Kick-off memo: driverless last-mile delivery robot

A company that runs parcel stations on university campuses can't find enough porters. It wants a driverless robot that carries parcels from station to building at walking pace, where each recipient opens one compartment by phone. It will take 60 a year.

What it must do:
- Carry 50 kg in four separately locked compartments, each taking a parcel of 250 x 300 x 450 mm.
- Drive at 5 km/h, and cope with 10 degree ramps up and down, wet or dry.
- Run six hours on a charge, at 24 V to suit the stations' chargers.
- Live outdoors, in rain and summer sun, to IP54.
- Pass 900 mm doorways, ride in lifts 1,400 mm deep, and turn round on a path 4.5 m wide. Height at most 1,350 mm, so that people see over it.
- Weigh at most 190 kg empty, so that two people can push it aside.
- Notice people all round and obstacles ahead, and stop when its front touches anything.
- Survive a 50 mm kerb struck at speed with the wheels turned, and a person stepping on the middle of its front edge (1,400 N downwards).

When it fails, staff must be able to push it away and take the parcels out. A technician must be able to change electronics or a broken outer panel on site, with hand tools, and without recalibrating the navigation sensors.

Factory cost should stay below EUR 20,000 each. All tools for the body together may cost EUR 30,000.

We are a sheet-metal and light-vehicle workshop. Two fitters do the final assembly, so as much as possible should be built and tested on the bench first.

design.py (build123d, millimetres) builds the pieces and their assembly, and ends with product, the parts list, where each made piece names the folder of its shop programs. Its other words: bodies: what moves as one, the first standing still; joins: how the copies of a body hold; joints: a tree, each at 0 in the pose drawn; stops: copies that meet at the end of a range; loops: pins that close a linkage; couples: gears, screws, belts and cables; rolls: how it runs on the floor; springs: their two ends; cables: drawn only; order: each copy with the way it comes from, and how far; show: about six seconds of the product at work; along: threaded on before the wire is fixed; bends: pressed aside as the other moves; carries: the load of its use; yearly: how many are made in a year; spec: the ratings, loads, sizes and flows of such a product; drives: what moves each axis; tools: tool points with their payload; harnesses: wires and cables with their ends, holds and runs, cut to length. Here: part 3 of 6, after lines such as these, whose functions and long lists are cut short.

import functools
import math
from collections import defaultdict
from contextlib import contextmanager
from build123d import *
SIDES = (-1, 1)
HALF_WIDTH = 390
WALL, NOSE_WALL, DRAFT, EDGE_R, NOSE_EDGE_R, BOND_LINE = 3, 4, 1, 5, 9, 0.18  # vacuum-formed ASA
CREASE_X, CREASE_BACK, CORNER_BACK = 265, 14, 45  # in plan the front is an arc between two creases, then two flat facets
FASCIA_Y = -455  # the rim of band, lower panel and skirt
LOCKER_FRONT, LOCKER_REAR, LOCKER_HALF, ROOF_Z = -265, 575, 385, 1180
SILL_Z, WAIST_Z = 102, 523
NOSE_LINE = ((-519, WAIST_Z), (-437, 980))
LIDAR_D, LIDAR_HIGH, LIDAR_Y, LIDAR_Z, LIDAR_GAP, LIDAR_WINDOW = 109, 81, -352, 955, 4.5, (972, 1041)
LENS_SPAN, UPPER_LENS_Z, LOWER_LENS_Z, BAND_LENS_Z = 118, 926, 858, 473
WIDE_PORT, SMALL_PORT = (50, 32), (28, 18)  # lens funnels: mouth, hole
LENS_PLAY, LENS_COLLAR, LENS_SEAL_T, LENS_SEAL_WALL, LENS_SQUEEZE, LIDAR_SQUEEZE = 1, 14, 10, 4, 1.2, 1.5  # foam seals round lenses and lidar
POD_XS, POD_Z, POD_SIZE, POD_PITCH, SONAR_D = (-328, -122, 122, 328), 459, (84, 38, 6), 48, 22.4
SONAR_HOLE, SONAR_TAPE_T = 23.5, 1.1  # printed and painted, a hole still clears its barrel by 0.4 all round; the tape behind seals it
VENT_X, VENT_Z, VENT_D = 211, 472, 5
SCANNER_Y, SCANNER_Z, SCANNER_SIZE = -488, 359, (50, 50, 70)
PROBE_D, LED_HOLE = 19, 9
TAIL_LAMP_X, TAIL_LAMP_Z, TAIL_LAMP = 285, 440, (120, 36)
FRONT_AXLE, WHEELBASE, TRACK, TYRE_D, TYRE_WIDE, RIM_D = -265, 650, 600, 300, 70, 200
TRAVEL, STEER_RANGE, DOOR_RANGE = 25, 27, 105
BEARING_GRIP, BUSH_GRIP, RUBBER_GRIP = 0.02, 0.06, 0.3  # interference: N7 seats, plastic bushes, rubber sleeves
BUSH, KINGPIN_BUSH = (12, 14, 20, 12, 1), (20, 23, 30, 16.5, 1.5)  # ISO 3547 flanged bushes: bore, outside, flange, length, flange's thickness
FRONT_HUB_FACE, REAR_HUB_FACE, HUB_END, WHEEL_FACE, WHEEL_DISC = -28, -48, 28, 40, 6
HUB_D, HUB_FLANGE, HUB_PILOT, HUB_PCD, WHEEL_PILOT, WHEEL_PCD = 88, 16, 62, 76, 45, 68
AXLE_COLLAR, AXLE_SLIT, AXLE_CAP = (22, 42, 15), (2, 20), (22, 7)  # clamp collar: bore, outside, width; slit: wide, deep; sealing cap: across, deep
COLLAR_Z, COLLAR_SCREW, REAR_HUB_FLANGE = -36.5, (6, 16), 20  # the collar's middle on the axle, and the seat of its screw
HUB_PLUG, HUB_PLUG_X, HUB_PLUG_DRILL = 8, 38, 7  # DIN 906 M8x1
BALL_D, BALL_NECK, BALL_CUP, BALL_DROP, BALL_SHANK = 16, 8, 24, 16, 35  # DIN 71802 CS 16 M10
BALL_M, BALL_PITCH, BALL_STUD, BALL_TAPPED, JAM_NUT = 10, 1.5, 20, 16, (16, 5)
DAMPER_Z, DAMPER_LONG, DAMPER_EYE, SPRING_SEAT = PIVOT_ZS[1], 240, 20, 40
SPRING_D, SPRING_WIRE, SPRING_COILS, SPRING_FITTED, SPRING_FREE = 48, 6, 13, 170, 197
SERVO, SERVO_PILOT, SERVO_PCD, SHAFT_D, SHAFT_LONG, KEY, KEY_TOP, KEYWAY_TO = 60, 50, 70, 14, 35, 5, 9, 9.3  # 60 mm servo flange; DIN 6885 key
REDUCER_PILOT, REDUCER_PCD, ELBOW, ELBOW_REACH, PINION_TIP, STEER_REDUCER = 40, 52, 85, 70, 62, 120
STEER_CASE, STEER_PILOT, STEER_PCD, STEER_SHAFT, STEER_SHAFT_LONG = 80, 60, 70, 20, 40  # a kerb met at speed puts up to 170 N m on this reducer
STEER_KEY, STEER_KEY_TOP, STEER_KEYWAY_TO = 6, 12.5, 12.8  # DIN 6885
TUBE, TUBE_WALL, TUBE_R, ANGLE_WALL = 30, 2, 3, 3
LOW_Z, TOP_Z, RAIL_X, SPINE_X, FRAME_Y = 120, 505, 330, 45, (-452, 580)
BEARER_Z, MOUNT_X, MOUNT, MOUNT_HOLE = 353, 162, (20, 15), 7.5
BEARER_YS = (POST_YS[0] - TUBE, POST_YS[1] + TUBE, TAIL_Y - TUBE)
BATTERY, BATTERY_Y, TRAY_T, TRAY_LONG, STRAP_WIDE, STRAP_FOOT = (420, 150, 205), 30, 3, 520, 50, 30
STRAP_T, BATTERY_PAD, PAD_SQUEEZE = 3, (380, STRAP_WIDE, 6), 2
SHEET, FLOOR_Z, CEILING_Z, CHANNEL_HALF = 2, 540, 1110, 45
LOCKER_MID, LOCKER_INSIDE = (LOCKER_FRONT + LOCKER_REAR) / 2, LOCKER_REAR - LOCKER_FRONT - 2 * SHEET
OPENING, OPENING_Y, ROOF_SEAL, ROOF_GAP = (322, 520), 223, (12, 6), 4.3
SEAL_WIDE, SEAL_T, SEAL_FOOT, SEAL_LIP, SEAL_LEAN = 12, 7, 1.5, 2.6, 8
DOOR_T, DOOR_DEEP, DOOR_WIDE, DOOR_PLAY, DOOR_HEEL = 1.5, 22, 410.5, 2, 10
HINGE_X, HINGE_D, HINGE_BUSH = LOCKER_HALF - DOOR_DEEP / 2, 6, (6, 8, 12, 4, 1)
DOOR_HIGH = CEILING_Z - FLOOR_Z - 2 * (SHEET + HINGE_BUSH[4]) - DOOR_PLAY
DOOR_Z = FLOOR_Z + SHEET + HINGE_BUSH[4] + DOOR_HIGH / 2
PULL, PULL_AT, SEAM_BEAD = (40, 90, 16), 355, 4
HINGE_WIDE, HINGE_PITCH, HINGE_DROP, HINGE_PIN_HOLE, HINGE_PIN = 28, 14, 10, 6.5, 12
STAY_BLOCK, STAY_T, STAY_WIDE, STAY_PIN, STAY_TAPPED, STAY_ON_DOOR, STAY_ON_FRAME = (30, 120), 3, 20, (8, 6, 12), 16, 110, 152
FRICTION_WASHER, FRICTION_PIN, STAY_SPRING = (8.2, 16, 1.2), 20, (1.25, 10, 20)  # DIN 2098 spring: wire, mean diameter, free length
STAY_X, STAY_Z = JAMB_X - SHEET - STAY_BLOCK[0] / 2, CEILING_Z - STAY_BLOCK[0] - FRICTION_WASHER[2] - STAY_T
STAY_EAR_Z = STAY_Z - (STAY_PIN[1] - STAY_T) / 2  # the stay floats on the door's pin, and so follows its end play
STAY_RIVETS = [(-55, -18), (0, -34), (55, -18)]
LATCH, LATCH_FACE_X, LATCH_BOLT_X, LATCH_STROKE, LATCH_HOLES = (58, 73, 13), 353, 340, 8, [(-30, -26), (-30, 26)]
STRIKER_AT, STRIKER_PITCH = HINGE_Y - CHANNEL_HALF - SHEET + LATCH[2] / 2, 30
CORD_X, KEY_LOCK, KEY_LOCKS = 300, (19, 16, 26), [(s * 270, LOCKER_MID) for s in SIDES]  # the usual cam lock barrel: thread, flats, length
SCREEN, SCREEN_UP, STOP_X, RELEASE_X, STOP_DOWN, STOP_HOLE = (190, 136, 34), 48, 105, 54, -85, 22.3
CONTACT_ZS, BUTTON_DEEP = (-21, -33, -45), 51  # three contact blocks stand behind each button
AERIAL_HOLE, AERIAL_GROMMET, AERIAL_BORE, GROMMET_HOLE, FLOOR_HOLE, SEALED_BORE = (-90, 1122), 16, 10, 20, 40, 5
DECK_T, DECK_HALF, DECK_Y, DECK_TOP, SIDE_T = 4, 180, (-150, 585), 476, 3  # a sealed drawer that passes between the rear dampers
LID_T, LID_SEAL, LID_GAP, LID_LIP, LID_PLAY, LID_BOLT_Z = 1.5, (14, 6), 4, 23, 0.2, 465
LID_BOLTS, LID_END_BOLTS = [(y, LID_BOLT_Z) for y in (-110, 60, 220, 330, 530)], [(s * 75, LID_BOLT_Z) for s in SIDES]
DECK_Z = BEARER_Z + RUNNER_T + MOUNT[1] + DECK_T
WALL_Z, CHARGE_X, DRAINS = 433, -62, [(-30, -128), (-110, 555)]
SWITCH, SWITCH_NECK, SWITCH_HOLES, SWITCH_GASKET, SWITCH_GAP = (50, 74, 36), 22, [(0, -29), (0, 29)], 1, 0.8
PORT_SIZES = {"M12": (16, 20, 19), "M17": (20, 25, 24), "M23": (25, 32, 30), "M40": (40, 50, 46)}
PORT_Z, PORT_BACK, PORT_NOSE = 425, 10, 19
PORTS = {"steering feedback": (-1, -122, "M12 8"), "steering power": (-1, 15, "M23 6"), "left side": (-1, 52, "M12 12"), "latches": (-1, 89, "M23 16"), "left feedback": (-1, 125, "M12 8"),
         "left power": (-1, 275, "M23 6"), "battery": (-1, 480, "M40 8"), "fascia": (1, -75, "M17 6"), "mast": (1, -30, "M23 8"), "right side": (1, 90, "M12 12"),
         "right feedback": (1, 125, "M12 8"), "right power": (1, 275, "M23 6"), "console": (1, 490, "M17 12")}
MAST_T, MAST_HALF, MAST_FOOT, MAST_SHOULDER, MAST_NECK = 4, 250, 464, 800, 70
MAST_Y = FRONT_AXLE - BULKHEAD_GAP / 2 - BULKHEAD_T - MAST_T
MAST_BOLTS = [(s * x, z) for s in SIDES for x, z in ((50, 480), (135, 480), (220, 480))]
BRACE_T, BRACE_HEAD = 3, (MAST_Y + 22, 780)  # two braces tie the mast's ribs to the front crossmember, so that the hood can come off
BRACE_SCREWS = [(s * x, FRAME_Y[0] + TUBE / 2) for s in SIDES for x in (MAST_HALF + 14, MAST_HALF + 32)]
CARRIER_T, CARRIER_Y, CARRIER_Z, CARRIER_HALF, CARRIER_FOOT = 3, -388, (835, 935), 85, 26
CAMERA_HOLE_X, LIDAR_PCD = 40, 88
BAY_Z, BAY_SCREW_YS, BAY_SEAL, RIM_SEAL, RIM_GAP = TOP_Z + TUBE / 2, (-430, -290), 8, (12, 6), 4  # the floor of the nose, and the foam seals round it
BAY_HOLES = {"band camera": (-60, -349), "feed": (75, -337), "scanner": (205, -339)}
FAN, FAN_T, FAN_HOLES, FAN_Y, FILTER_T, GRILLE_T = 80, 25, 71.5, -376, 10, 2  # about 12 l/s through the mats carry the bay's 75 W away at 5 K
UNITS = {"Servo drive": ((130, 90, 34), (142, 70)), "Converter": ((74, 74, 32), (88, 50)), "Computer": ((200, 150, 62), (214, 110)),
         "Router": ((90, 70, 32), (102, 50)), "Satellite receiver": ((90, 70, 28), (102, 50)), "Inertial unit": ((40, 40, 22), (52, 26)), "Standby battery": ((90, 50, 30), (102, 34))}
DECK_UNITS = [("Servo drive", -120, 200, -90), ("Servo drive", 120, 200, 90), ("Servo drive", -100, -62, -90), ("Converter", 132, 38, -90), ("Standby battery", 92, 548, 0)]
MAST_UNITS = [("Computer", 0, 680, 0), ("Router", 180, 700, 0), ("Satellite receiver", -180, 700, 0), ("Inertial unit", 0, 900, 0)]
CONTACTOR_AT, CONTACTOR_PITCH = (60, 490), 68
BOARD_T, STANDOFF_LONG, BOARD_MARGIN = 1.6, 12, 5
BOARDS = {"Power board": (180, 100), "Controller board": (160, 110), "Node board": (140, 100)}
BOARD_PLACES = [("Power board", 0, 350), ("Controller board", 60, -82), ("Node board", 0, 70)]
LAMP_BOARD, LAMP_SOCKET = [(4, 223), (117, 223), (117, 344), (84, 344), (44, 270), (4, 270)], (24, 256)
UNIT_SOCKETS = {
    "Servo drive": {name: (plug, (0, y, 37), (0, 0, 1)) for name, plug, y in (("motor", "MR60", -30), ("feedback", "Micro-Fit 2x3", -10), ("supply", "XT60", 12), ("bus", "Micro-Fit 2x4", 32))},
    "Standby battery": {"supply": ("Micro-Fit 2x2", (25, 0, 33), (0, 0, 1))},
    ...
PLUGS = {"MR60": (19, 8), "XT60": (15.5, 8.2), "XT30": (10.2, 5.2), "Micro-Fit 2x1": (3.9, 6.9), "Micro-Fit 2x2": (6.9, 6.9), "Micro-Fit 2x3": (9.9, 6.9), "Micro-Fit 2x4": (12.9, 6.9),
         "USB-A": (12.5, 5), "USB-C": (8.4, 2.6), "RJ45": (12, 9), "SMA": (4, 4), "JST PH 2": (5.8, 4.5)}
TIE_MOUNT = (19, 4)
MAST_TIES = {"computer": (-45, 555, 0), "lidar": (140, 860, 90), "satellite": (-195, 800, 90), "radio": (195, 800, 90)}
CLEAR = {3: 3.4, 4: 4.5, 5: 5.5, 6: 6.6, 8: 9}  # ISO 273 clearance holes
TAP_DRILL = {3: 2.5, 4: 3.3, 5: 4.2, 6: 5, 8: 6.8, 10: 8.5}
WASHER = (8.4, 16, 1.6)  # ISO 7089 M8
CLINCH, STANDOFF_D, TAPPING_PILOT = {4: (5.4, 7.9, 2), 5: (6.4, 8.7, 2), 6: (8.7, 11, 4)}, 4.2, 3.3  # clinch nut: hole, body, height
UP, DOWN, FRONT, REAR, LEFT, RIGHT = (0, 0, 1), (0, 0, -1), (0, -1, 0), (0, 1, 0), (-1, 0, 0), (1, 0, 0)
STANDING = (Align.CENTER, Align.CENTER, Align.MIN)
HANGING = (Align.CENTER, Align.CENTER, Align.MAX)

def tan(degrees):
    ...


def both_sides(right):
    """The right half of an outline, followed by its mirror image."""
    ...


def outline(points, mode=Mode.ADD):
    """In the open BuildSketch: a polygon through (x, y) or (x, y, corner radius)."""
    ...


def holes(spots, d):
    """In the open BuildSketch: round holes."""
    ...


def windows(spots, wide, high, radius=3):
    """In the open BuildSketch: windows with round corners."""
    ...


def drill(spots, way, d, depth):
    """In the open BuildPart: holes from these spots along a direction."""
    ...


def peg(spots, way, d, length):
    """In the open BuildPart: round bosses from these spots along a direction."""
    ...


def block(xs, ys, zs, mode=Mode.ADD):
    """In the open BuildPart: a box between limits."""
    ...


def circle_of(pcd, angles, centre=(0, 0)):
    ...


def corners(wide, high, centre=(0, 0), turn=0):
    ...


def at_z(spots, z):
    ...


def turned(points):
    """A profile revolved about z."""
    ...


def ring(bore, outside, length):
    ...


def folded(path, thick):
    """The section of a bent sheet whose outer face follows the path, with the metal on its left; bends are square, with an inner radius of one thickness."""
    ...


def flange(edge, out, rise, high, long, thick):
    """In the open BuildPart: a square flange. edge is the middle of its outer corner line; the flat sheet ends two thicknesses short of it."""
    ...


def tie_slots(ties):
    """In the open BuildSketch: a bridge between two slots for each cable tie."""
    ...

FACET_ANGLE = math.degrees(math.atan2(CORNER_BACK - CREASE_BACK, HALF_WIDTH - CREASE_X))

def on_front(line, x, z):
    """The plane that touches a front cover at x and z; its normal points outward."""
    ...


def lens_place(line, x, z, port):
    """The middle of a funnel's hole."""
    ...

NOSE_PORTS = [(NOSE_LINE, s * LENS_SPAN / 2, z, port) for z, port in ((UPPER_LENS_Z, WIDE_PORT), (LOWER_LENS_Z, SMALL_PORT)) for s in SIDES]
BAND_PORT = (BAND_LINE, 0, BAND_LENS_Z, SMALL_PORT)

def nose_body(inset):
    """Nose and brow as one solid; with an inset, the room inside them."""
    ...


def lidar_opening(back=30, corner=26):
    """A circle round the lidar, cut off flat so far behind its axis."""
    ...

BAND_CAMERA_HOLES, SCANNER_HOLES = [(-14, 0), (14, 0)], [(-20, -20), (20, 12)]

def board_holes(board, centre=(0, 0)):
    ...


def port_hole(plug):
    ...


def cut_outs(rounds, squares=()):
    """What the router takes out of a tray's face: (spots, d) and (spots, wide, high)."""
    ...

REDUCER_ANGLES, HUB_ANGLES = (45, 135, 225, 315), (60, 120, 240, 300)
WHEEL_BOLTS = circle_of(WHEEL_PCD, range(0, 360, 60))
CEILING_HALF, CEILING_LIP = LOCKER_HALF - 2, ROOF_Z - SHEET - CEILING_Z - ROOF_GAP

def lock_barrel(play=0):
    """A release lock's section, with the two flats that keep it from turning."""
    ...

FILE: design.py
def make_door():
    """A folded pan, which is welded to its liner all round; the hinge's axis is y, the outer face lies toward +z."""
    face, bend, lip = DOOR_DEEP / 2, 2 * DOOR_T, DOOR_DEEP - DOOR_T
    middle = DOOR_WIDE / 2 - DOOR_HEEL
    with BuildPart() as door:
        with BuildSketch(Plane.XY.offset(face)):
            with Locations((middle, 0)):
                Rectangle(DOOR_WIDE - 2 * bend, DOOR_HIGH - 2 * bend)
            windows([(PULL_AT, 0)], PULL[0] + 0.3, PULL[1] + 0.3)
        extrude(amount=-DOOR_T)
        for side in SIDES:
            flange((middle + side * DOOR_WIDE / 2, 0, face), (side, 0, 0), DOWN, lip, DOOR_HIGH - 2 * bend, DOOR_T)
            flange((middle, side * DOOR_HIGH / 2, face), (0, side, 0), DOWN, lip, DOOR_WIDE - 2 * bend, DOOR_T)
        drill([(0, DOOR_HIGH / 2, 0)], FRONT, HINGE_BUSH[1], DOOR_HIGH)
    return door.part


def make_door_liner():
    with BuildPart() as liner:
        with BuildSketch():
            with Locations((DOOR_WIDE / 2 - DOOR_HEEL, 0)):
                RectangleRounded(DOOR_WIDE, DOOR_HIGH, 2)
            holes([(STRIKER_AT, s * STRIKER_PITCH / 2) for s in SIDES], 4.1)
            holes([(STAY_ON_DOOR + x, s * (STAY_EAR_Z + y - DOOR_Z)) for s in SIDES for x, y in STAY_RIVETS], 4.1)  # at both ends, for either hand
        extrude(amount=DOOR_T)
    return liner.part


def make_stay_bracket():
    """Its foot lies on the door's liner at z = 0, the stay on its ear at y = 0."""
    reach = HINGE_X - DOOR_DEEP / 2 - STAY_X
    with BuildPart() as bracket:
        with BuildSketch():
            outline(both_sides([(70, -44, 10), (70, -8, 4)]))
            holes(STAY_RIVETS, 4.1)
        extrude(amount=STAY_T)
        flange((0, 0, 0), REAR, UP, reach + 10, 56, STAY_T)
        drill([(0, 0, reach)], FRONT, 6.2, STAY_T)
    return bracket.part


def make_door_stay():
    """The end of its slot stops the open door: 150 N at the door's edge pull on it with 730 N.
    A spring presses its two friction washers with 43 N, so it slides with about 21 N, which is 1.7 N m at the hinge; a slope of 10 degrees asks 0.8."""
    inset, slot = HINGE_X - STAY_X, STAY_PIN[0] + 0.3
    far = (Vector(STAY_ON_DOOR, inset).rotate(Axis.Z, -DOOR_RANGE) - Vector(STAY_ON_FRAME, inset)).length - 0.15
    near = STAY_ON_FRAME - STAY_ON_DOOR - 5
    with BuildPart() as stay:
        with BuildSketch():
            SlotCenterPoint((far / 2, 0), (-2, 0), STAY_WIDE)
            SlotCenterPoint(((near + far) / 2, 0), (far, 0), slot, mode=Mode.SUBTRACT)
            holes([(0, 0)], slot)
        extrude(amount=STAY_T)
    return stay.part


def make_stay_block():
    """Reaches in under the ceiling, so that the stay's pull bends that sheet with 200 N at most."""
    half = STAY_BLOCK[0] / 2
    with BuildPart() as bar:
        block((-half, half), (-half, half), (-half, STAY_BLOCK[1] - half))
        drill([(0, half, 0)], FRONT, TAP_DRILL[6], STAY_BLOCK[0])
        drill([(0, half, 0)], FRONT, 6, STAY_TAPPED)
    return bar.part


def make_seam_bead():
    """Closes the stitch-welded seam outside a door frame, whose face is x = 0; it is laid after coating."""
    with BuildPart() as bead:
        with BuildSketch(Plane.XZ):
            outline([(0, 0), (SEAM_BEAD, 0), (0, SEAM_BEAD)])
        extrude(amount=LOCKER_INSIDE / 2 - 0.5, both=True)
    return bead.part


def make_door_seal():
    """The shut door bends the lip down by 1.5: about 12 N all round, 6 N at the striker."""
    with BuildPart() as seal:
        for root, mode in ((SEAL_LIP, Mode.ADD), (0, Mode.SUBTRACT)):
            for z, out in ((SEAL_FOOT, root), (SEAL_T, root + SEAL_LEAN)):
                with BuildSketch(Plane.XY.offset(z)):
                    RectangleRounded(*(v + 2 * out for v in OPENING), 3 + out)
            loft(ruled=True, mode=mode)
        with BuildSketch():
            RectangleRounded(*(v + 2 * SEAL_WIDE for v in OPENING), 3 + SEAL_WIDE)
            windows([(0, 0)], *OPENING)
        extrude(amount=SEAL_FOOT)
    return seal.part


def make_hinge_bracket():
    """Hooks over the edge of floor or ceiling, whose face is z = 0; the pin stands at the origin."""
    face = CEILING_HALF + SHEET - HINGE_X
    with BuildPart() as bracket:
        extrude(Plane.XZ * folded([(face, WAIST_Z - FLOOR_Z), (face, SHEET), (-DOOR_DEEP / 2, SHEET)], SHEET), HINGE_WIDE / 2, both=True)
        drill([(0, 0, 0)], UP, HINGE_PIN_HOLE, SHEET)
        drill([(face, s * HINGE_PITCH / 2, -HINGE_DROP) for s in SIDES], LEFT, CLEAR[4], SHEET)
    return bracket.part


# ---------------------------------------------------------------- carriers of the electrics
def unit_screws(units):
    return [spot for name, x, y, turn in units for spot in corners(*UNITS[name][1], (x, y), turn)]


CONTACTOR_BOLTS = [(CONTACTOR_AT[0] + s * CONTACTOR_PITCH / 2, CONTACTOR_AT[1]) for s in SIDES]


DECK_MOUNTS = [(s * MOUNT_X, y) for s in SIDES for y in BEARER_YS[::2]]
DECK_MID, DECK_LONG = sum(DECK_Y) / 2, DECK_Y[1] - DECK_Y[0]


def deck_side(side):
    """Drawn in the product's y and z."""
    with BuildPart() as wall:
        with BuildSketch():
            outline([(DECK_Y[0], DECK_Z - DECK_T, 2 * DECK_T), (DECK_Y[1], DECK_Z - DECK_T, 2 * DECK_T), (DECK_Y[1], DECK_TOP), (DECK_Y[0], DECK_TOP)])
            holes(LID_BOLTS, CLINCH[4][0])
            for _, y, plug in (port for port in PORTS.values() if port[0] == side):
                holes([(y, PORT_Z)], port_hole(plug))
        extrude(amount=SIDE_T / 2, both=True)
    return wall.part


def make_left_deck_side():
    return deck_side(-1)


def make_right_deck_side():
    return deck_side(1)


LID_HALF, LID_END = DECK_HALF + SIDE_T + LID_T, DECK_LONG / 2 + LID_PLAY + LID_T


def make_deck_lid():
    """Folded down and screwed on all four sides, so that it squeezes its seal by a third all round; a notch clears the main switch's screw."""
    bend, level = 2 * LID_T, DECK_TOP + LID_GAP
    with BuildPart() as lid:
        with BuildSketch():
            Rectangle(2 * (LID_HALF - bend), 2 * (LID_END - bend))
        extrude(amount=LID_T)
        for side in SIDES:
            flange((side * LID_HALF, 0, LID_T), (side, 0, 0), DOWN, LID_LIP + LID_T, 2 * (LID_END - bend), LID_T)
            flange((0, side * LID_END, LID_T), (0, side, 0), DOWN, LID_LIP + LID_T, 2 * (LID_HALF - bend), LID_T)
        drill([(LID_HALF, y - DECK_MID, z - level) for y, z in LID_BOLTS], LEFT, CLEAR[4], 2 * LID_HALF)
        drill([(x, LID_END, z - level) for x, z in LID_END_BOLTS], FRONT, CLEAR[4], 2 * LID_END)
        with BuildSketch(Plane((0, LID_END, -LID_LIP), RIGHT, FRONT)):
            RectangleRounded(14, 24, 5)
        extrude(amount=LID_T, mode=Mode.SUBTRACT)
    return lid.part


def make_deck():
    """Floor and ends of the sealed electronics drawer, whose 0.76 m2 of aluminium shed its 35 W at about 8 K; the rear wall holds main switch and charge socket."""
    with BuildPart() as deck:
        with BuildSketch():
            with Locations((0, DECK_MID)):
                Rectangle(2 * DECK_HALF, DECK_LONG - 4 * DECK_T)
            holes(DECK_MOUNTS, CLINCH[6][0])
            holes(unit_screws(DECK_UNITS) + CONTACTOR_BOLTS, 4)
            holes(DRAINS, 8)
            holes([spot for name, x, y in BOARD_PLACES for spot in board_holes(name, (x, y))], STANDOFF_D)
        extrude(amount=-DECK_T)
        for y, out in zip(DECK_Y, (FRONT, REAR)):
            flange((0, y, -DECK_T), out, UP, DECK_TOP - DECK_Z + DECK_T, 2 * DECK_HALF, DECK_T)
        drill([(x, DECK_Y[1], z - DECK_Z) for x, z in LID_END_BOLTS], FRONT, CLINCH[4][0], DECK_LONG)
        wall = cut_outs([([(CHARGE_X, WALL_Z)], 20.5), ([(x, WALL_Z + z) for x, z in SWITCH_HOLES], CLEAR[5]), ([(0, WALL_Z)], SWITCH_NECK + 0.5)])
        extrude(Plane((0, DECK_Y[1], -DECK_Z), RIGHT, FRONT) * wall, DECK_T, mode=Mode.SUBTRACT)
    return deck.part


CARRIER_BOLTS = [(s * (CARRIER_HALF + CARRIER_FOOT - 8), z) for s in SIDES for z in (CARRIER_Z[0] + 12, CARRIER_Z[1] - 32)]
LIDAR_BOLTS = circle_of(LIDAR_PCD, (180, 270, 360))


def make_mast():
    """Stands on the frame and carries lidar, cameras and computers, so that they keep their calibration when a cover comes off."""
    edge, top = MAST_HALF - 2 * MAST_T, LIDAR_Z - 2 * MAST_T
    rib = (TOP_Z + TUBE, MAST_SHOULDER)
    with BuildPart() as mast:
        with BuildSketch():
            outline(both_sides([(edge - 6, MAST_FOOT, 5), (edge - 6, rib[0], 2), (edge, rib[0]), (edge, rib[1]), (edge - 6, rib[1], 2), (edge - 6, rib[1] + 30, 10), (120, top - 12, 10), (MAST_NECK, top - 12, 4), (MAST_NECK, top)]))
            holes(MAST_BOLTS, CLEAR[6])
            holes(unit_screws(MAST_UNITS) + CARRIER_BOLTS, 4)
            tie_slots(MAST_TIES)
        extrude(amount=-MAST_T)
        for side in SIDES:
            flange((side * MAST_HALF, sum(rib) / 2, 0), (side, 0, 0), DOWN, 40, rib[1] - rib[0], MAST_T)
        flange((0, LIDAR_Z, -MAST_T), REAR, UP, MAST_Y + MAST_T - LIDAR_Y + LIDAR_D / 2, 2 * MAST_NECK, MAST_T)
        drill([(x, LIDAR_Z, MAST_Y - LIDAR_Y - y) for x, y in LIDAR_BOLTS], FRONT, CLEAR[4], MAST_T)
        drill([(MAST_HALF, BRACE_HEAD[1], MAST_Y - BRACE_HEAD[0])], LEFT, CLEAR[6], 2 * MAST_HALF)
    return mast.part


def make_right_mast_brace():
    """Drawn in the product's y and z; its foot lies on the bay's floor, over the front crossmember."""
    (y, z), foot, half, low = BRACE_HEAD, BRACE_SCREWS[0][1], TUBE / 2, BAY_Z + SHEET
    bend, knee = low + 2 * BRACE_T, low + 20
    with BuildPart() as brace:
        with BuildSketch():
            outline([(foot - half, bend), (foot - half, knee), (y - 14, z + 12, 12), (y + 14, z + 12, 12), (y + 14, z - 12, 12), (foot + half, knee), (foot + half, bend)])
            holes([(y, z)], CLEAR[6])
        extrude(amount=BRACE_T)
        flange((foot, low, 0), FRONT, UP, 42, TUBE, BRACE_T)
        drill([(foot, low, x - MAST_HALF) for x, _ in BRACE_SCREWS if x > 0], REAR, CLEAR[5], BRACE_T)
    return brace.part


def make_left_mast_brace():
    with BuildPart() as brace:
        add(make_right_mast_brace())
        mirror(about=Plane.XY, mode=Mode.REPLACE)
    return brace.part


UPPER_LENS, LOWER_LENS = (lens_place(*NOSE_PORTS[k]) for k in (1, 3))


def make_camera_carrier():
    deep, half, foot = MAST_Y - CARRIER_Y - CARRIER_T, CARRIER_HALF - CARRIER_T, CARRIER_HALF + CARRIER_FOOT
    middle = sum(CARRIER_Z) / 2
    with BuildPart() as carrier:
        extrude(Plane.XZ * folded([(-foot, 0), (-half, 0), (-half, deep), (half, deep), (half, 0), (foot, 0)], CARRIER_T), CARRIER_Z[1] - middle, both=True)
        drill([(x, z - middle, 0) for x, z in CARRIER_BOLTS], UP, CLEAR[4], CARRIER_T)
        drill([(s * CAMERA_HOLE_X, spot.Z - middle, deep) for s in SIDES for spot in (UPPER_LENS, LOWER_LENS)], UP, CLEAR[4], CARRIER_T)
    return carrier.part

def bay_plan(inset, rear, z=WAIST_Z):
    """The nose's plan near its foot, so far inside its outer face."""
    front, half = on_front(NOSE_LINE, 0, z).origin.Y + inset, HALF_WIDTH - inset
    flank = [(CREASE_X, front + CREASE_BACK), (half, front + CORNER_BACK - inset * tan(FACET_ANGLE)), (half + (rear - front - CORNER_BACK) * tan(DRAFT), rear)]
    with BuildSketch() as plan:
        with BuildLine():
            ThreePointArc((-CREASE_X, flank[0][1]), (0, front), flank[0])
            Polyline(*flank, *[(-x, y) for x, y in reversed(flank)])
        make_face()
        fillet(plan.vertices().group_by(Axis.Y)[1], NOSE_EDGE_R)
    return plan.sketch


def make_bay_floor():
    """Shuts the nose off from the wheels' spray; the mast stands through its slot, and its lip laps the hood from behind."""
    heel = LOCKER_FRONT + 2 * SHEET + 0.5
    with BuildPart() as floor:
        with BuildSketch():
            add(bay_plan(NOSE_WALL / 2, heel - 2 * SHEET))
            windows([(0, MAST_Y + MAST_T / 2)], 2 * MAST_HALF - 26, MAST_T + 1, 1)
            holes([(0, FAN_Y)], FAN - 4)
            holes(corners(FAN_HOLES, FAN_HOLES, (0, FAN_Y)), CLINCH[4][0])
            holes(BAY_HOLES.values(), GROMMET_HOLE)
            holes([(s * RAIL_X, y) for s in SIDES for y in BAY_SCREW_YS] + BRACE_SCREWS, CLEAR[5])
        extrude(amount=SHEET)
        flange((0, heel, 0), REAR, UP, 15, 2 * CEILING_HALF - 16, SHEET)
    return floor.part


def make_bay_seal():
    """Lies on the bay's floor; the nose slides against its outer edge."""
    rear, inset, top = LOCKER_FRONT - RIM_GAP, NOSE_WALL - 2.2, BAY_Z + SHEET + BAY_SEAL
    with BuildPart() as seal:
        with BuildSketch():
            add(bay_plan(inset, rear, top))
            add(bay_plan(inset + BAY_SEAL, rear, top), mode=Mode.SUBTRACT)
        extrude(amount=BAY_SEAL)
    return seal.part


RIM_PLANE = Plane((0, LOCKER_FRONT - RIM_GAP, 0), RIGHT, FRONT)


def rim_band(foot):
    """A band along the inside of the nose's rim, from this height up."""
    plane = RIM_PLANE.offset(WALL)
    room = plane.to_local_coords(section(nose_body(NOSE_WALL), plane, mode=Mode.PRIVATE).face())
    with BuildSketch() as band:
        add(room)
        add(offset(room, -RIM_SEAL[0], kind=Kind.INTERSECTION, mode=Mode.PRIVATE), mode=Mode.SUBTRACT)
        holes([AERIAL_HOLE], AERIAL_GROMMET + 6)
        split(bisect_by=Plane.ZX.offset(foot))
    return band.sketch


def make_nose_flange():
    """Bonded into the nose's rim with an unbroken fillet, and to the bosses; it ends above the bay's seal, over which it slides."""
    with BuildPart() as rim:
        extrude(rim_band(BAY_Z + SHEET + BAY_SEAL + 0.5), WALL, UP)
    return rim.part


def make_rim_seal():
    """Lies on the nose's flange; ten screws squeeze it by a third against the hood, until their spacers seat."""
    with BuildPart() as seal:
        extrude(rim_band(WAIST_Z), RIM_SEAL[1], DOWN)
    return seal.part


def make_fan_filter():
    with BuildPart() as mat:
        Cylinder(FAN / 2, FILTER_T, align=STANDING)
    return mat.part


def make_fan_guard():
    """Holds the filter mat under the fan; the grille faces the road, midway between the wheels."""
    with BuildPart() as guard:
        with BuildSketch():
            RectangleRounded(FAN + 5, FAN + 5, 6)
            holes(corners(FAN_HOLES, FAN_HOLES), CLEAR[4])
            holes([(0, 0)], FAN)
        extrude(amount=GRILLE_T + FILTER_T)
        with GridLocations(9, 0, 7, 1):
            Box(2, FAN + 2, GRILLE_T, align=STANDING)
    return guard.part


def bare_board(name):
    with BuildPart() as board:
        with BuildSketch():
            Rectangle(*BOARDS[name])
            holes(board_holes(name), 3.2)
        extrude(amount=BOARD_T)
    return board.part


def make_power_board():
    return bare_board("Power board")


def make_controller_board():
    return bare_board("Controller board")


def make_node_board():
    return bare_board("Node board")


def lamp_board(side):
    with BuildPart() as board:
        with BuildSketch():
            outline([(side * u, z) for u, z in LAMP_BOARD])
        extrude(amount=BOARD_T)
    return board.part


def make_left_lamp_board():
    return lamp_board(-1)


def make_right_lamp_board():
    return lamp_board(1)


# ---------------------------------------------------------------- standard parts
def hexagon(flats, z0, z1, mode=Mode.ADD):
    """In the open BuildPart: a hexagonal prism."""
    with BuildSketch(Plane.XY.offset(z0)) as section:
        RegularPolygon(flats / 2, 6, major_radius=False)
    extrude(section.sketch, z1 - z0, mode=mode)


def socket_screw(d, long, head, key):
    with BuildPart() as screw:
        add(turned([(0, -long), (d / 2, -long, d / 10), (d / 2, 0), *head, (0, head[-1][1])]))
        hexagon(key, head[-1][1] * 0.45, head[-1][1], Mode.SUBTRACT)
    return screw.part


def make_cap_screw(d, long):
    across, key = {3: (5.5, 2.5), 4: (7, 3), 5: (8.5, 4), 6: (10, 5), 8: (13, 6)}[d]
    return socket_screw(d, long, [(across / 2, 0), (across / 2, d, d / 10)], key)


def make_button_screw(d, long):
    across, high, key = {3: (5.7, 1.65, 2), 4: (7.6, 2.2, 2.5), 5: (9.5, 2.75, 3), 6: (10.5, 3.3, 4), 8: (14, 4.4, 5)}[d]
    return socket_screw(d, long, [(across / 2, 0), (across / 2, high * 0.2), (across * 0.4, high * 0.65), (key * 0.62, high)], key)


def make_tapping_screw():
    with BuildPart() as screw:
        add(turned([(0, -13), (0.4, -13), (2.1, -9.6), (2.1, 0), (4, 0), (4, 2), (2.6, 3.5), (0, 3.5)]))
        block((-2, 2), (-0.4, 0.4), (1.6, 4), Mode.SUBTRACT)
        block((-0.4, 0.4), (-2, 2), (1.6, 4), Mode.SUBTRACT)
    return screw.part


def make_nut(d, flats, high, collar=0):
    with BuildPart() as nut:
        hexagon(flats, 0, high)
        if collar:
            peg([(0, 0, high)], UP, flats * 0.9, collar)
        drill([(0, 0, 0)], UP, d, high + collar)
    return nut.part


def make_axle_nut():
    with BuildPart() as nut:
        add(turned([(12.5, 0), (16, 0), (19, 2), (19, 9), (12.5, 9)]))
        with PolarLocations(19, 4):
            Box(4, 5, 20, mode=Mode.SUBTRACT)
    return nut.part


def make_axle_collar():
    """Slit toward +y; its screw comes from +x."""
    (bore, outside, wide), (x, y) = AXLE_COLLAR, COLLAR_SCREW
    with BuildPart() as collar:
        Cylinder(outside / 2, wide)
        Cylinder(bore / 2, wide, mode=Mode.SUBTRACT)
        block((-AXLE_SLIT[0] / 2, AXLE_SLIT[0] / 2), (0, outside), (-wide, wide), Mode.SUBTRACT)
        drill([(0, y, 0)], LEFT, 6, outside)
        drill([(0, y, 0)], RIGHT, CLEAR[6], outside)
        drill([(x, y, 0)], RIGHT, 10.5, outside)
    return collar.part


def make_axle_cap():
    r, deep = (AXLE_CAP[0] + RUBBER_GRIP) / 2, AXLE_CAP[1]
    return turned([(0, 0), (r, 0, 0.4), (r, -deep, 0.6), (r - 2, -deep), (r - 2, -2), (0, -2)])


def make_hub_plug():
    with BuildPart() as plug:
        add(turned([(0, -HUB_PLUG), (HUB_PLUG / 2, -HUB_PLUG, 0.6), (HUB_PLUG / 2, 0, 0.4), (0, 0)]))
        hexagon(4, -4, 0, Mode.SUBTRACT)
    return plug.part


def make_clinch_nut(d):
    shank, body, high = CLINCH[d]
    return turned([(d / 2, -0.9), (shank / 2, -0.9), (shank / 2, 0), (body / 2, 0), (body / 2, high), (d / 2, high)])


def make_rivet(grip):
    return turned([(0, -grip - 2.4), (2, -grip - 1.8), (3.5, -grip), (2, -grip), (2, 0), (3.5, 0), (2, 1.8), (0, 2.4)])


def make_hinge_pin():
    r, shank = HINGE_D / 2, HINGE_PIN_HOLE / 2 + 0.04
    return turned([(0, 0), (shank, 0), (shank, SHEET), (r, SHEET), (r, HINGE_PIN - 3), (r - 1, HINGE_PIN), (0, HINGE_PIN)])


def make_release_lock():
    """Only the staff's key frees its core, which then draws the cables of two latches; its head lies under the floor at z = 0."""
    with BuildPart() as lock:
        extrude(lock_barrel(), -KEY_LOCK[2])
        add(turned([(0, 0), (11.5, 0), (11.5, 4, 2), (0, 4)]))
        block((-4, 4), (-1, 1), (-4, 4), Mode.SUBTRACT)
    return lock.part


def make_stay_screw(long):
    r, tip = STAY_PIN[0] / 2, -long - STAY_PIN[2]
    with BuildPart() as screw:
        add(turned([(0, tip), (3, tip, 0.6), (3, -long), (r, -long), (r, 0), (6.5, 0), (6.5, 3.1, 0.5), (0, 3.1)]))
        hexagon(4, 0.6, 3.1, Mode.SUBTRACT)
    return screw.part


STAY_SPRING_FITTED = FRICTION_PIN - STAY_T - 2 * FRICTION_WASHER[2] - WASHER[2]


def make_stay_spring():
    wire, mean, _ = STAY_SPRING
    return ring(mean - wire, mean + wire, STAY_SPRING_FITTED)


def make_inner_ring(bearing):
    return turned([(bearing[0] / 2, 0, 0.6), (bearing[3] / 2, 0), (bearing[3] / 2, bearing[2]), (bearing[0] / 2, bearing[2], 0.6)])


def make_outer_ring(bearing):
    return turned([(bearing[3] / 2 + 0.05, 0), (bearing[1] / 2, 0, 0.6), (bearing[1] / 2, bearing[2], 0.6), (bearing[3] / 2 + 0.05, bearing[2])])


def make_shaft_seal():
    return turned([(26, 0), (26, 7), (16.02, 7), (16.02, 3), (18, 3), (18, 5.5), (24, 5.5), (24, 0)])


def make_bush(bush):
    """A flanged plain bearing; the flange stands on z = 0."""
    bore, outside, rim, long, thick = bush[0] + 0.06, bush[1] + BUSH_GRIP, *bush[2:]
    return turned([(bore / 2, thick - long), (outside / 2, thick - long, 0.3), (outside / 2, 0), (rim / 2, 0), (rim / 2, thick - 0.05), (bore / 2, thick - 0.05, 0.4)])


def make_grommet(hole, panel, cable=0):
    bore, lip = cable / 2 or hole / 2 - 2, hole / 2 + (1 if hole < GROMMET_HOLE else 1.5)
    return turned([(bore, -panel - 2, 1), (lip, -panel - 2, 1), (lip, -panel), (hole / 2, -panel), (hole / 2, 0), (hole / 2 + 3, 0), (hole / 2 + 3, 2, 1), (bore, 2, 1)])


def make_tie_mount():
    with BuildPart() as mount:
        Box(TIE_MOUNT[0], TIE_MOUNT[0], 1.5, align=STANDING)
        Box(9, 7, TIE_MOUNT[1], align=STANDING)
        block((-2.5, 2.5), (-5, 5), (1.5, 3), Mode.SUBTRACT)
    return mount.part


def make_rubber_mount():
    return turned([(0, -8), (3, -8, 0.6), (3, 0), (MOUNT[0] / 2, 0), (MOUNT[0] / 2, MOUNT[1]), (3, MOUNT[1]), (3, MOUNT[1] - 8), (0, MOUNT[1] - 8)])


def make_strip_frame(wide, high, strip):
    """Sponge strip, mitred and bonded to a frame of this outer size."""
    with BuildPart() as seal:
        with BuildSketch():
            Rectangle(wide, high)
            Rectangle(wide - 2 * strip[0], high - 2 * strip[0], mode=Mode.SUBTRACT)
        extrude(amount=strip[1])
    return seal.part


def make_battery_pad():
    with BuildPart() as pad:
        Box(*BATTERY_PAD, align=STANDING)
    return pad.part


def make_lidar_seal():
    """Lines the nose's opening and bears on the lidar."""
    with BuildPart() as seal:
        extrude(Pos(0, 0, LIDAR_WINDOW[0]) * lidar_opening(), LIDAR_WINDOW[1] - LIDAR_WINDOW[0])
        add(nose_body(0), mode=Mode.INTERSECT)
        add(nose_body(NOSE_WALL), mode=Mode.SUBTRACT)
        drill([(0, LIDAR_Y, LIDAR_Z)], UP, LIDAR_D - 2 * LIDAR_SQUEEZE, LIDAR_HIGH - 0.5)
    return seal.part


def make_roof_seal():
    """Sits on the ceiling's lip; the roof squeezes it."""
    with BuildPart() as seal:
        with BuildSketch(Plane.XZ):
            outline([(0, 0), (0, ROOF_SEAL[1], 1), (-ROOF_SEAL[0], ROOF_SEAL[1], 1), (-ROOF_SEAL[0], -8), (-SHEET, -8), (-SHEET, 0)])
        extrude(amount=LOCKER_INSIDE / 2 - 2, both=True)
    return seal.part


# ---------------------------------------------------------------- bought units
def make_tyre():
    half, tread = TYRE_WIDE / 2, TYRE_D / 2
    with BuildPart() as tyre:
        with BuildSketch(Plane.XZ):
            outline([(RIM_D / 2, -half + 5), (RIM_D / 2 + 8, -half + 5), (RIM_D / 2 + 16, -half, 10), (tread, -half, 20), (tread, half, 20), (RIM_D / 2 + 16, half, 10), (RIM_D / 2 + 8, half - 5), (RIM_D / 2, half - 5)])
            with Locations((tread, -8), (tread, 8), (tread - 1, -21), (tread - 1, 21)):
                Rectangle(7, 3, mode=Mode.SUBTRACT)
        revolve(axis=Axis.Z)
    return tyre.part


def make_rim():
    bed, half, face = RIM_D / 2, TYRE_WIDE / 2 - 5, WHEEL_FACE + WHEEL_DISC
    with BuildPart() as rim:
        add(turned([(WHEEL_PILOT / 2, WHEEL_FACE, 1), (50, WHEEL_FACE), (bed - 4, 18), (bed - 4, -half - 3), (bed + 7, -half - 3), (bed + 7, -half), (bed, -half), (bed, half), (bed + 7, half),
                    (bed + 7, half + 3), (bed - 4, half + 3), (bed - 4, 25), (52, face), (WHEEL_PILOT / 2, face)]))
        drill(at_z(WHEEL_BOLTS, face), DOWN, CLEAR[8], WHEEL_DISC)
        drill(at_z(circle_of(146, range(30, 390, 60)), face), DOWN, 32, 40)
    return rim.part


DAMPER_TOP = 140  # the gland, above the lower eye


def damper_eye(z):
    """In the open BuildPart: an eye whose axis is y."""
    peg([(0, DAMPER_EYE / 2 - 0.1, z)], FRONT, 22, DAMPER_EYE - 0.2)
    drill([(0, DAMPER_EYE / 2, z)], FRONT, BUSH[0] + 0.04, DAMPER_EYE)


def make_damper_body():
    with BuildPart() as body:
        add(turned([(0, 8), (7, 8), (7, 24), (14, 30), (14, SPRING_SEAT - 5), (25, SPRING_SEAT - 5), (25, SPRING_SEAT), (17.5, SPRING_SEAT), (17.5, SPRING_SEAT + 5), (15, SPRING_SEAT + 5), (15, DAMPER_TOP),
                    (5.05, DAMPER_TOP), (5.05, DAMPER_TOP - 8), (12, DAMPER_TOP - 8), (12, 50), (0, 50)]))
        damper_eye(0)
    return body.part


def make_damper_rod():
    """Piston, rod, rubber bump stop, spring seat and upper eye."""
    piston, seat = DAMPER_TOP - 8 - TRAVEL, SPRING_SEAT + SPRING_FITTED
    with BuildPart() as rod:
        add(turned([(0, piston - 10), (11.95, piston - 10), (11.95, piston), (5, piston), (5, DAMPER_TOP + TRAVEL), (11, DAMPER_TOP + TRAVEL), (14, seat - 5), (17.5, seat - 5), (17.5, seat), (25, seat),
                    (25, seat + 5), (7, seat + 9), (7, DAMPER_LONG - 8), (0, DAMPER_LONG - 8)]))
        damper_eye(DAMPER_LONG)
    return rod.part


def make_ball_stud():
    """DIN 71802; the ball's centre is the origin."""
    with BuildPart() as ball:
        Sphere(BALL_D / 2)
        Cylinder(BALL_NECK / 2, BALL_DROP, align=STANDING)
        hexagon(13, BALL_DROP - 5, BALL_DROP)
        peg([(0, 0, BALL_DROP)], UP, BALL_M, BALL_STUD)
    return ball.part


def make_ball_socket():
    with BuildPart() as socket:
        add(turned([(0, -BALL_CUP / 2), (BALL_CUP / 2, -BALL_CUP / 2, 4), (BALL_CUP / 2, 5, 2), (0, 5)]))
        peg([(10, 0, 0)], RIGHT, 11, 6)
        peg([(16, 0, 0)], RIGHT, BALL_D, BALL_SHANK - 16)
        Sphere(BALL_D / 2 + 0.05, mode=Mode.SUBTRACT)
        drill([(BALL_SHANK, 0, 0)], LEFT, BALL_M, BALL_TAPPED)
    return socket.part


SERVO_BOLTS = circle_of(SERVO_PCD, REDUCER_ANGLES)
GLANDS = (40, 15)  # power and feedback, from the motor's far end


def servo_motor(long):
    """Housing with stator, brake and encoder; the flange's face is z = 0, the glands point to +x."""
    with BuildPart() as motor:
        with BuildSketch():
            RectangleRounded(SERVO, SERVO, 4)
            holes(SERVO_BOLTS, CLEAR[5])
        extrude(amount=-8)
        with BuildSketch(Plane.XY.offset(-8)):
            Rectangle(SERVO, SERVO)
            windows(corners(SERVO, SERVO), 22, 22, 5)
        extrude(amount=8 - long)
        peg([(0, 0, 0)], UP, SERVO_PILOT - 0.04, 3)
        peg([(SERVO / 2, 0, z - long) for z in GLANDS], RIGHT, 15, 8)
        drill([(0, 0, -12)], DOWN, 31, long - 42)
        drill([(0, 0, 3)], DOWN, SHAFT_D + 0.1, long - 10)
    return motor.part


def servo_rotor(long):
    with BuildPart() as rotor:
        add(turned([(0, 14 - long), (7, 14 - long), (7, 30.1 - long), (15, 30.1 - long), (15, -12.1), (7, -12.1), (7, 28, 0.5), (0, 28)]))
        block((0, KEY_TOP), (-KEY / 2 + 0.01, KEY / 2 - 0.01), (9, 27))
    return rotor.part


def reducer_ends(inlet, pilot, pcd, bolt, shaft):
    """In the open BuildPart: a reducer's output face at z = 0, and its motor adapter on the plane inlet."""
    peg([(0, 0, 0)], UP, pilot - 0.04, 3)
    drill(at_z(circle_of(pcd, REDUCER_ANGLES), 0), DOWN, bolt, 12)
    drill([(0, 0, 3)], DOWN, shaft + 3.1, 20)
    drill([(0, 0, -15)], DOWN, 44, 22)
    drill([(0, 0, 0)], DOWN, SHAFT_D + 1, ELBOW + SHAFT_D / 2 + 0.1)
    with Locations(inlet):
        Box(SERVO, SERVO, 15, align=HANGING)
        for d, deep in ((SERVO_PILOT, 4), (26, 34), (SHAFT_D - 1, ELBOW_REACH)):
            Cylinder(d / 2, deep, align=HANGING, mode=Mode.SUBTRACT)
        with Locations(*SERVO_BOLTS):
            Cylinder(2.5, 12, align=HANGING, mode=Mode.SUBTRACT)


DRIVE_INLET = Plane((ELBOW_REACH, 0, -ELBOW), DOWN, RIGHT)
STEER_INLET = Plane((0, 0, -STEER_REDUCER), RIGHT, DOWN)


def make_drive_reducer():
    with BuildPart() as case:
        add(turned([(0, -ELBOW - SERVO / 2), (SERVO / 2, -ELBOW - SERVO / 2, 3), (SERVO / 2, 0), (0, 0)]))
        peg([(0, 0, -ELBOW)], RIGHT, 48, ELBOW_REACH - 10)
        reducer_ends(DRIVE_INLET, REDUCER_PILOT, REDUCER_PCD, 5, SHAFT_D)
    return case.part


def make_steering_reducer():
    with BuildPart() as case:
        Cylinder(STEER_CASE / 2, STEER_REDUCER - 14, align=HANGING)
        reducer_ends(STEER_INLET, STEER_PILOT, STEER_PCD, 6, STEER_SHAFT)
    return case.part


def reducer_output(back, shaft, long, key, key_top, thread):
    """Gear train, planet carrier and output shaft, with its key toward +x."""
    r, collar = shaft / 2 - 0.01, shaft / 2 + 1.5
    with BuildPart() as output:
        add(turned([(0, -back), (SHAFT_D / 2, -back), (SHAFT_D / 2, -36.9), (21.5, -36.9), (21.5, -15.1), (collar, -15.1), (collar, 5), (r, 5), (r, long, 0.5), (0, long)]))
        block((0, key_top), (-key / 2 + 0.01, key / 2 - 0.01), (8, long - 2))
        drill([(0, 0, long)], DOWN, thread, 2.5 * thread)  # DIN 332 centre hole
    return output.part


def make_drive_reducer_output():
    return reducer_output(ELBOW + SHAFT_D / 2, SHAFT_D, SHAFT_LONG, KEY, KEY_TOP, 5)


def make_steering_reducer_output():
    return reducer_output(STEER_REDUCER - PINION_TIP - 0.1, STEER_SHAFT, STEER_SHAFT_LONG, STEER_KEY, STEER_KEY_TOP, 6)


def make_reducer_input():
    """The first pinion with its keyed hub, placed like the rotor that turns it."""
    with BuildPart() as pinion:
        add(turned([(7.01, 8, 0.5), (12.5, 8), (12.5, 33.9), (6, 33.9), (6, PINION_TIP), (0, PINION_TIP), (0, 28), (7.01, 28)]))
        block((0, KEYWAY_TO), (-KEY / 2, KEY / 2), (8, 28), Mode.SUBTRACT)
    return pinion.part


BATTERY_SOCKET = (-SPINE_X, BATTERY[1] / 2 + 3, 53)


def make_battery():
    with BuildPart() as pack:
        Box(*BATTERY, align=STANDING)
        fillet(pack.edges(), 5)
        peg([BATTERY_SOCKET], FRONT, PORT_SIZES["M40"][1], 15)
        for side in SIDES:
            block((side * (BATTERY[0] / 2 - 15), side * BATTERY[0]), (-45, 45), (150, 175), Mode.SUBTRACT)
    return pack.part


def sockets(unit):
    """In the open BuildPart: a shell with its mouth for each of the unit's plugs."""
    for plug, mouth, out in UNIT_SOCKETS[unit].values():
        with Locations(Plane(mouth, RIGHT, out)):
            Box(*(v + 3 for v in PLUGS[plug]), 10, align=HANGING)
            Box(*(v + 0.4 for v in PLUGS[plug]), 2.5, align=HANGING, mode=Mode.SUBTRACT)


def make_boxed_unit(name, fins=0):
    (long, wide, high), pitch = UNITS[name]
    with BuildPart() as unit:
        with BuildSketch():
            RectangleRounded(pitch[0] + 10, wide, 3)
            holes(corners(*pitch), CLEAR[4])
        extrude(amount=3)
        with BuildSketch():
            RectangleRounded(long, wide, 3)
        extrude(amount=high)
        if fins:
            with Locations((0, 0, high)), GridLocations((long - 10) / fins, 0, fins, 1):
                Box(4, wide, high / 3, mode=Mode.SUBTRACT)
        sockets(name)
    return unit.part


CONTACTOR_HIGH, CONTACTOR_STUDS = 52, [(-14, 0), (14, 0)]
SWITCH_STUDS, RING_T = [(-13, 0), (13, 0)], 1


def make_contactor():
    with BuildPart() as contactor:
        with BuildSketch():
            SlotOverall(CONTACTOR_PITCH + 14, 26)
            holes([(s * CONTACTOR_PITCH / 2, 0) for s in SIDES], CLEAR[4])
        extrude(amount=3)
        Cylinder(26, CONTACTOR_HIGH, align=STANDING)
        peg(at_z(CONTACTOR_STUDS, CONTACTOR_HIGH), UP, 6, 12)
    return contactor.part


def make_main_switch():
    """An isolator that only its key turns; the face behind the panel is z = 0."""
    with BuildPart() as switch:
        with BuildSketch():
            RectangleRounded(*SWITCH[:2], 5)
        extrude(amount=-SWITCH[2])
        add(turned([(0, 0), (SWITCH_NECK / 2, 0), (SWITCH_NECK / 2, 18, 1), (0, 18)]))
        block((-1, 1), (-5, 5), (12, 18), Mode.SUBTRACT)
        peg(at_z(SWITCH_STUDS, -SWITCH[2]), DOWN, 6, 12)
        drill(at_z(SWITCH_HOLES, 0), DOWN, 5, 10)
    return switch.part


def make_switch_gasket():
    with BuildPart() as gasket:
        with BuildSketch():
            RectangleRounded(*SWITCH[:2], 5)
            holes([(0, 0)], SWITCH_NECK + 0.5)
            holes(SWITCH_HOLES, CLEAR[5])
        extrude(amount=SWITCH_GASKET)
    return gasket.part


def make_drain():
    with BuildPart() as plug:
        hexagon(12, 0, 7)
        peg([(0, 0, 0)], DOWN, 8, DECK_T)
        drill([(0, 0, -DECK_T)], UP, 4, DECK_T + 5)
    return plug.part


def make_charge_socket():
    return turned([(0, -30), (8, -30), (8, -18), (10, -18), (10, 0), (15, 0), (15, 3), (13, 3), (13, 14, 1), (9, 14), (9, 4), (0, 4)])


def make_port(size):
    """A panel socket that goes in from behind; its flange with the sealing ring lies at z = 0."""
    thread, rim, _ = PORT_SIZES[size]
    return turned([(0, -PORT_BACK), (rim / 2, -PORT_BACK, 1), (rim / 2, 0), (thread / 2, 0), (thread / 2, PORT_NOSE, 0.8), (thread / 2 - 2, PORT_NOSE), (thread / 2 - 2, PORT_NOSE - 2), (0, PORT_NOSE - 2)])


def make_fan():
    with BuildPart() as fan:
        with BuildSketch():
            RectangleRounded(FAN, FAN, 4)
            holes(corners(FAN_HOLES, FAN_HOLES), CLEAR[4])
            holes([(0, 0)], FAN - 4)
            Circle(16)
            with PolarLocations(27, 7):
                Rectangle(26, 3, rotation=20)
        extrude(amount=FAN_T)
    return fan.part


def make_lidar():
    r = LIDAR_D / 2
    with BuildPart() as lidar:
        add(turned([(0, 0), (r, 0, 1), (r, 29), (r - 1, 29), (r - 1, LIDAR_HIGH - 8), (r, LIDAR_HIGH - 8), (r, LIDAR_HIGH, 3), (0, LIDAR_HIGH)]))
        peg([(r - 5, 8, 9)], RIGHT, 11, 16)
        drill(at_z(LIDAR_BOLTS, 0), UP, 4, 8)
    return lidar.part


def make_scanner():
    wide, deep, high = SCANNER_SIZE
    with BuildPart() as scanner:
        with BuildSketch():
            RectangleRounded(wide, deep, 4)
        extrude(amount=34)
        with Locations((0, 0, 34)):
            Cone(23, 20, high - 34, align=STANDING)
        drill(at_z(SCANNER_HOLES, 0), UP, 3, 8)
    return scanner.part


def make_stereo_camera(spot, port):
    """Its back is z = 0, and its lenses end just behind the nose's funnels."""
    reach = CARRIER_Y - spot.Y - 3
    with BuildPart() as camera:
        with BuildSketch():
            RectangleRounded(LENS_SPAN + 36, 30, 6)
        extrude(amount=reach - 16)
        for side in SIDES:
            with Locations((side * spot.X, 0, reach - 16)):
                add(lens_barrel(port, 16))
        drill([(s * CAMERA_HOLE_X, 0, 0) for s in SIDES], UP, 4, 8)
    return camera.part


def lens_barrel(port, long):
    r = port[1] / 2 - LENS_PLAY
    return turned([(0, 0), (r, 0), (r, long), (r - 2, long), (r - 3, long - 2), (0, long - 1)])


def make_band_camera():
    reach = FASCIA_Y - lens_place(*BAND_PORT).Y - 1
    with BuildPart() as camera:
        Box(38, 29, reach - 22, align=STANDING)
        with Locations((0, 0, reach - 22)):
            add(lens_barrel(SMALL_PORT, 22))
        drill(at_z(BAND_CAMERA_HOLES, 0), UP, 3, 8)
    return camera.part


SONAR_DEEP, SONAR_CASE = 14, 30


def make_twin_sonar():
    """Sender and receiver on one case; z = 0 lies on the inside of the band."""
    tip = WALL + POD_SIZE[2]
    with BuildPart() as sonar:
        with BuildSketch(Plane.XY.offset(-SONAR_TAPE_T)):
            SlotCenterToCenter(POD_PITCH, SONAR_CASE)
        extrude(amount=SONAR_TAPE_T - SONAR_DEEP)
        with GridLocations(POD_PITCH, 0, 2, 1):
            add(turned([(0, -SONAR_TAPE_T), (SONAR_D / 2, -SONAR_TAPE_T), (SONAR_D / 2, tip, 0.5), (8, tip), (8, tip - 1), (0, tip - 1)]))
    return sonar.part


def make_sonar_tape():
    with BuildPart() as tape:
        with BuildSketch():
            SlotCenterToCenter(POD_PITCH, SONAR_CASE)
            holes([(s * POD_PITCH / 2, 0) for s in SIDES], SONAR_HOLE)
        extrude(amount=-SONAR_TAPE_T)
    return tape.part


PROBE_DEEP = 20


def barb(r, wall=WALL, high=0.5):
    """A rubber bead that springs out behind a cover's wall."""
    return [(r, -wall - 3), (r + high, -wall - 0.4), (r, -wall - 0.4)]


def make_sonar_probe():
    r = (PROBE_D + RUBBER_GRIP) / 2
    return turned([(0, -PROBE_DEEP), (r, -PROBE_DEEP, 1), *barb(r), (r, 0), (11.5, 0), (11.5, 1.5, 1), (0, 1.5)])


def make_breather(wall):
    r = (VENT_D + RUBBER_GRIP) / 2
    return turned([(0, -8), (r, -8, 0.5), *barb(r, wall, 0.3), (r, 0), (4, 0), (4, 1.2, 0.6), (0, 1.2)])


def make_antenna(across, high, thread):
    """A dome on a threaded stud."""
    r = across / 2
    with BuildPart() as antenna:
        with BuildSketch(Plane.XZ):
            with BuildLine():
                Polyline((0, high), (0, -16), (thread / 2, -16), (thread / 2, 0), (r - high / 6, 0), (r, high / 4))
                EllipticalCenterArc((0, high / 4), r, high * 3 / 4, start_angle=0, arc_size=90)
            make_face()
        revolve(axis=Axis.Z)
    return antenna.part


def make_tail_lamp():
    with BuildPart() as lamp:
        with BuildSketch():
            RectangleRounded(*TAIL_LAMP, 3)
        extrude(amount=WALL + 2)
        with BuildSketch():
            RectangleRounded(TAIL_LAMP[0] + 14, TAIL_LAMP[1] + 14, 6)
        extrude(amount=-12)
    return lamp.part


def make_latch_case():
    """The bolt's axis is y; the striker comes from +x."""
    front = LATCH_FACE_X - LATCH_BOLT_X
    with BuildPart() as case:
        with BuildSketch():
            with Locations((front - LATCH[0] / 2, 0)):
                RectangleRounded(*LATCH[:2], 2)
            outline([(-10, -3), (front, -3), (front, 3), (-10, 3)], Mode.SUBTRACT)
            holes(LATCH_HOLES, 4)
        extrude(amount=LATCH[2] / 2, both=True)
        drill([(0, -4.5, 0)], REAR, 5.1, 24.5 + LATCH_STROKE)
    return case.part


def make_latch_bolt():
    with BuildPart() as bolt:
        peg([(0, -4.5, 0)], REAR, 5, 24.5)
        chamfer(bolt.edges().sort_by(Axis.Y)[0], 1.5)
    return bolt.part


def make_door_pull():
    """A closed cup with a lip for the fingers toward the hinge; its rim lies on the door at z = 0."""
    wide, high, deep = PULL
    with BuildPart() as pull:
        with BuildSketch():
            RectangleRounded(wide + 8, high + 8, 7)
        extrude(amount=2)
        fillet(pull.edges().group_by(Axis.Z)[-1], 1.5)
        with BuildSketch():
            RectangleRounded(wide, high, 3)
        extrude(amount=-deep)
        with BuildSketch(Plane.XZ):
            outline(both_sides(barb(wide / 2, DOOR_T - 0.3, 0.6)))
        extrude(amount=high / 6, both=True)
        extrude(cut_outs([], [([(0, 0)], wide - 3, high - 3)]), 1.5 - deep, mode=Mode.SUBTRACT)
        extrude(cut_outs([], [([(5, 0)], wide - 13, high - 3)]), 2, mode=Mode.SUBTRACT)
    return pull.part


def make_striker():
    """Its foot lies on the door's liner at z = 0."""
    eye = HINGE_X - DOOR_DEEP / 2 - LATCH_BOLT_X
    with BuildPart() as striker:
        with BuildSketch():
            RectangleRounded(12, STRIKER_PITCH + 14, 3)
            holes([(0, s * STRIKER_PITCH / 2) for s in SIDES], 4.1)
        extrude(amount=-2)
        with BuildSketch(Plane.XZ):
            outline(both_sides([(5.5, -eye - 6, 4), (5.5, -1)]))
            windows([(0, 2.4 - eye)], 6.5, 10, 2.6)
        extrude(amount=1.5, both=True)
    return striker.part


def make_screen():
    with BuildPart() as screen:
        with BuildSketch():
            RectangleRounded(SCREEN[0] + 24, SCREEN[1] + 16, 5)
        extrude(amount=8)
        Box(*SCREEN, align=HANGING)
        block((-88, 88), (-58, 58), (7.5, 8), Mode.SUBTRACT)
        drill(at_z(corners(SCREEN[0] + 14, SCREEN[1] - 20), 0), UP, 3, 6)
        sockets("Screen")
    return screen.part


BUTTON_BODY = [(0, -BUTTON_DEEP), (10, -BUTTON_DEEP), (10, -14), (11, -14), (11, 0), (15, 0)]


def make_stop_button():
    return turned([*BUTTON_BODY, (15, 6), (10, 6), (10, 12), (20, 12), (20, 18), (14, 23), (0, 23)])


def make_release_button():
    """Only the staff's key turns it, and it springs back when that is let go."""
    with BuildPart() as switch:
        add(turned([*BUTTON_BODY, (15, 10, 1), (9, 10), (9, 13, 1), (0, 13)]))
        block((-1, 1), (-4, 4), (5, 13), Mode.SUBTRACT)
    return switch.part


def make_speaker():
    return turned([(0, -22), (14, -22), (14, -12), (25, -3), (28, -3), (28, 0), (22, 0), (6, -7), (0, -6)])


# ---------------------------------------------------------------- where each copy stands, in the order of assembly
COPIES, BODIES, JOINS, STEPS = defaultdict(list), defaultdict(list, frame=[]), [], [[]]
JOINTS, LOOPS, STOPS, COUPLES, SPRINGS, DRIVES, WHEELS, CORDS = [], [], [], [], [], [], [], []
TIE_MOUNTS, PORT_COPIES = {}, {}
HAND = {-1: "left", 1: "right"}  # as one faces the robot


def at(point, z=UP, x=None):
    return (Plane(point, x, z) if x else Plane(point, z_dir=z)).location


def facing_front(y):
    """A plate that is drawn in the product's x and z."""
    return at((0, y, 0), FRONT, RIGHT)


def outward(place):
    return tuple(round(v, 6) for v in place.z_axis.direction)


def point_of(place, *local):
    return [round(v, 2) for v in (place * Pos(*local)).position]


def copy_at(piece, place, body="frame"):
    COPIES[piece].append(place.location if isinstance(place, Plane) else place)
    BODIES[body].append(f"{piece}-{len(COPIES[piece])}")
    return BODIES[body][-1]


def step(names, way=None, travel=40, **more):
    STEPS[-1].append({"put": names, **more} | ({"path": way} if isinstance(way, list) else {"from": way, "travel": travel} if way else {}))


def put(piece, place, way=None, travel=40, body="frame", **joins):
    """One step of the order: a copy, or a list of copies, with its joins (weld=[...], glue=...)."""
    names = [copy_at(piece, p, body) for p in (place if isinstance(place, list) else [place])]
    step(names, way, travel)
    JOINS.extend([name, other, how] for name in names for how, others in joins.items() for other in ([others] if isinstance(others, str) else others))
    return names if isinstance(place, list) else names[0]


def fasten(piece, spots, way, body="frame", travel=30, before=(), **joins):
    """Screws or nuts that come from the side to which their heads point; before: the moves that lead on from there to the outside."""
    return put(piece, [at(spot, way) for spot in spots], [tuple(v * travel for v in way), *before] if before else way, travel, body, **joins)

def fasten_on(piece, place, spots, z, sense=1, body="frame", travel=30, **joins):
    return fasten(piece, [(place * Pos(*spot, z)).position for spot in spots], tuple(sense * v for v in outward(place)), body, travel, **joins)


@contextmanager
def group(name, way, travel=0, **more):
    STEPS.append([])
    yield
    inside = STEPS.pop()
    STEPS[-1].append({"group": name, "steps": inside})
    step([f"@{name}"], way, travel, **more)


def stick_mount(name, sheet, point, out, along, before=()):
    TIE_MOUNTS[name] = put("Tie mount", at(point, out, along), [tuple(30 * v for v in out), *before], glue=sheet)


def joint(name, kind, on, moves, point, axis, **more):
    JOINTS.append({"name": name, "type": kind, "on": on, "moves": moves, "at": tuple(point), "axis": axis, **more})
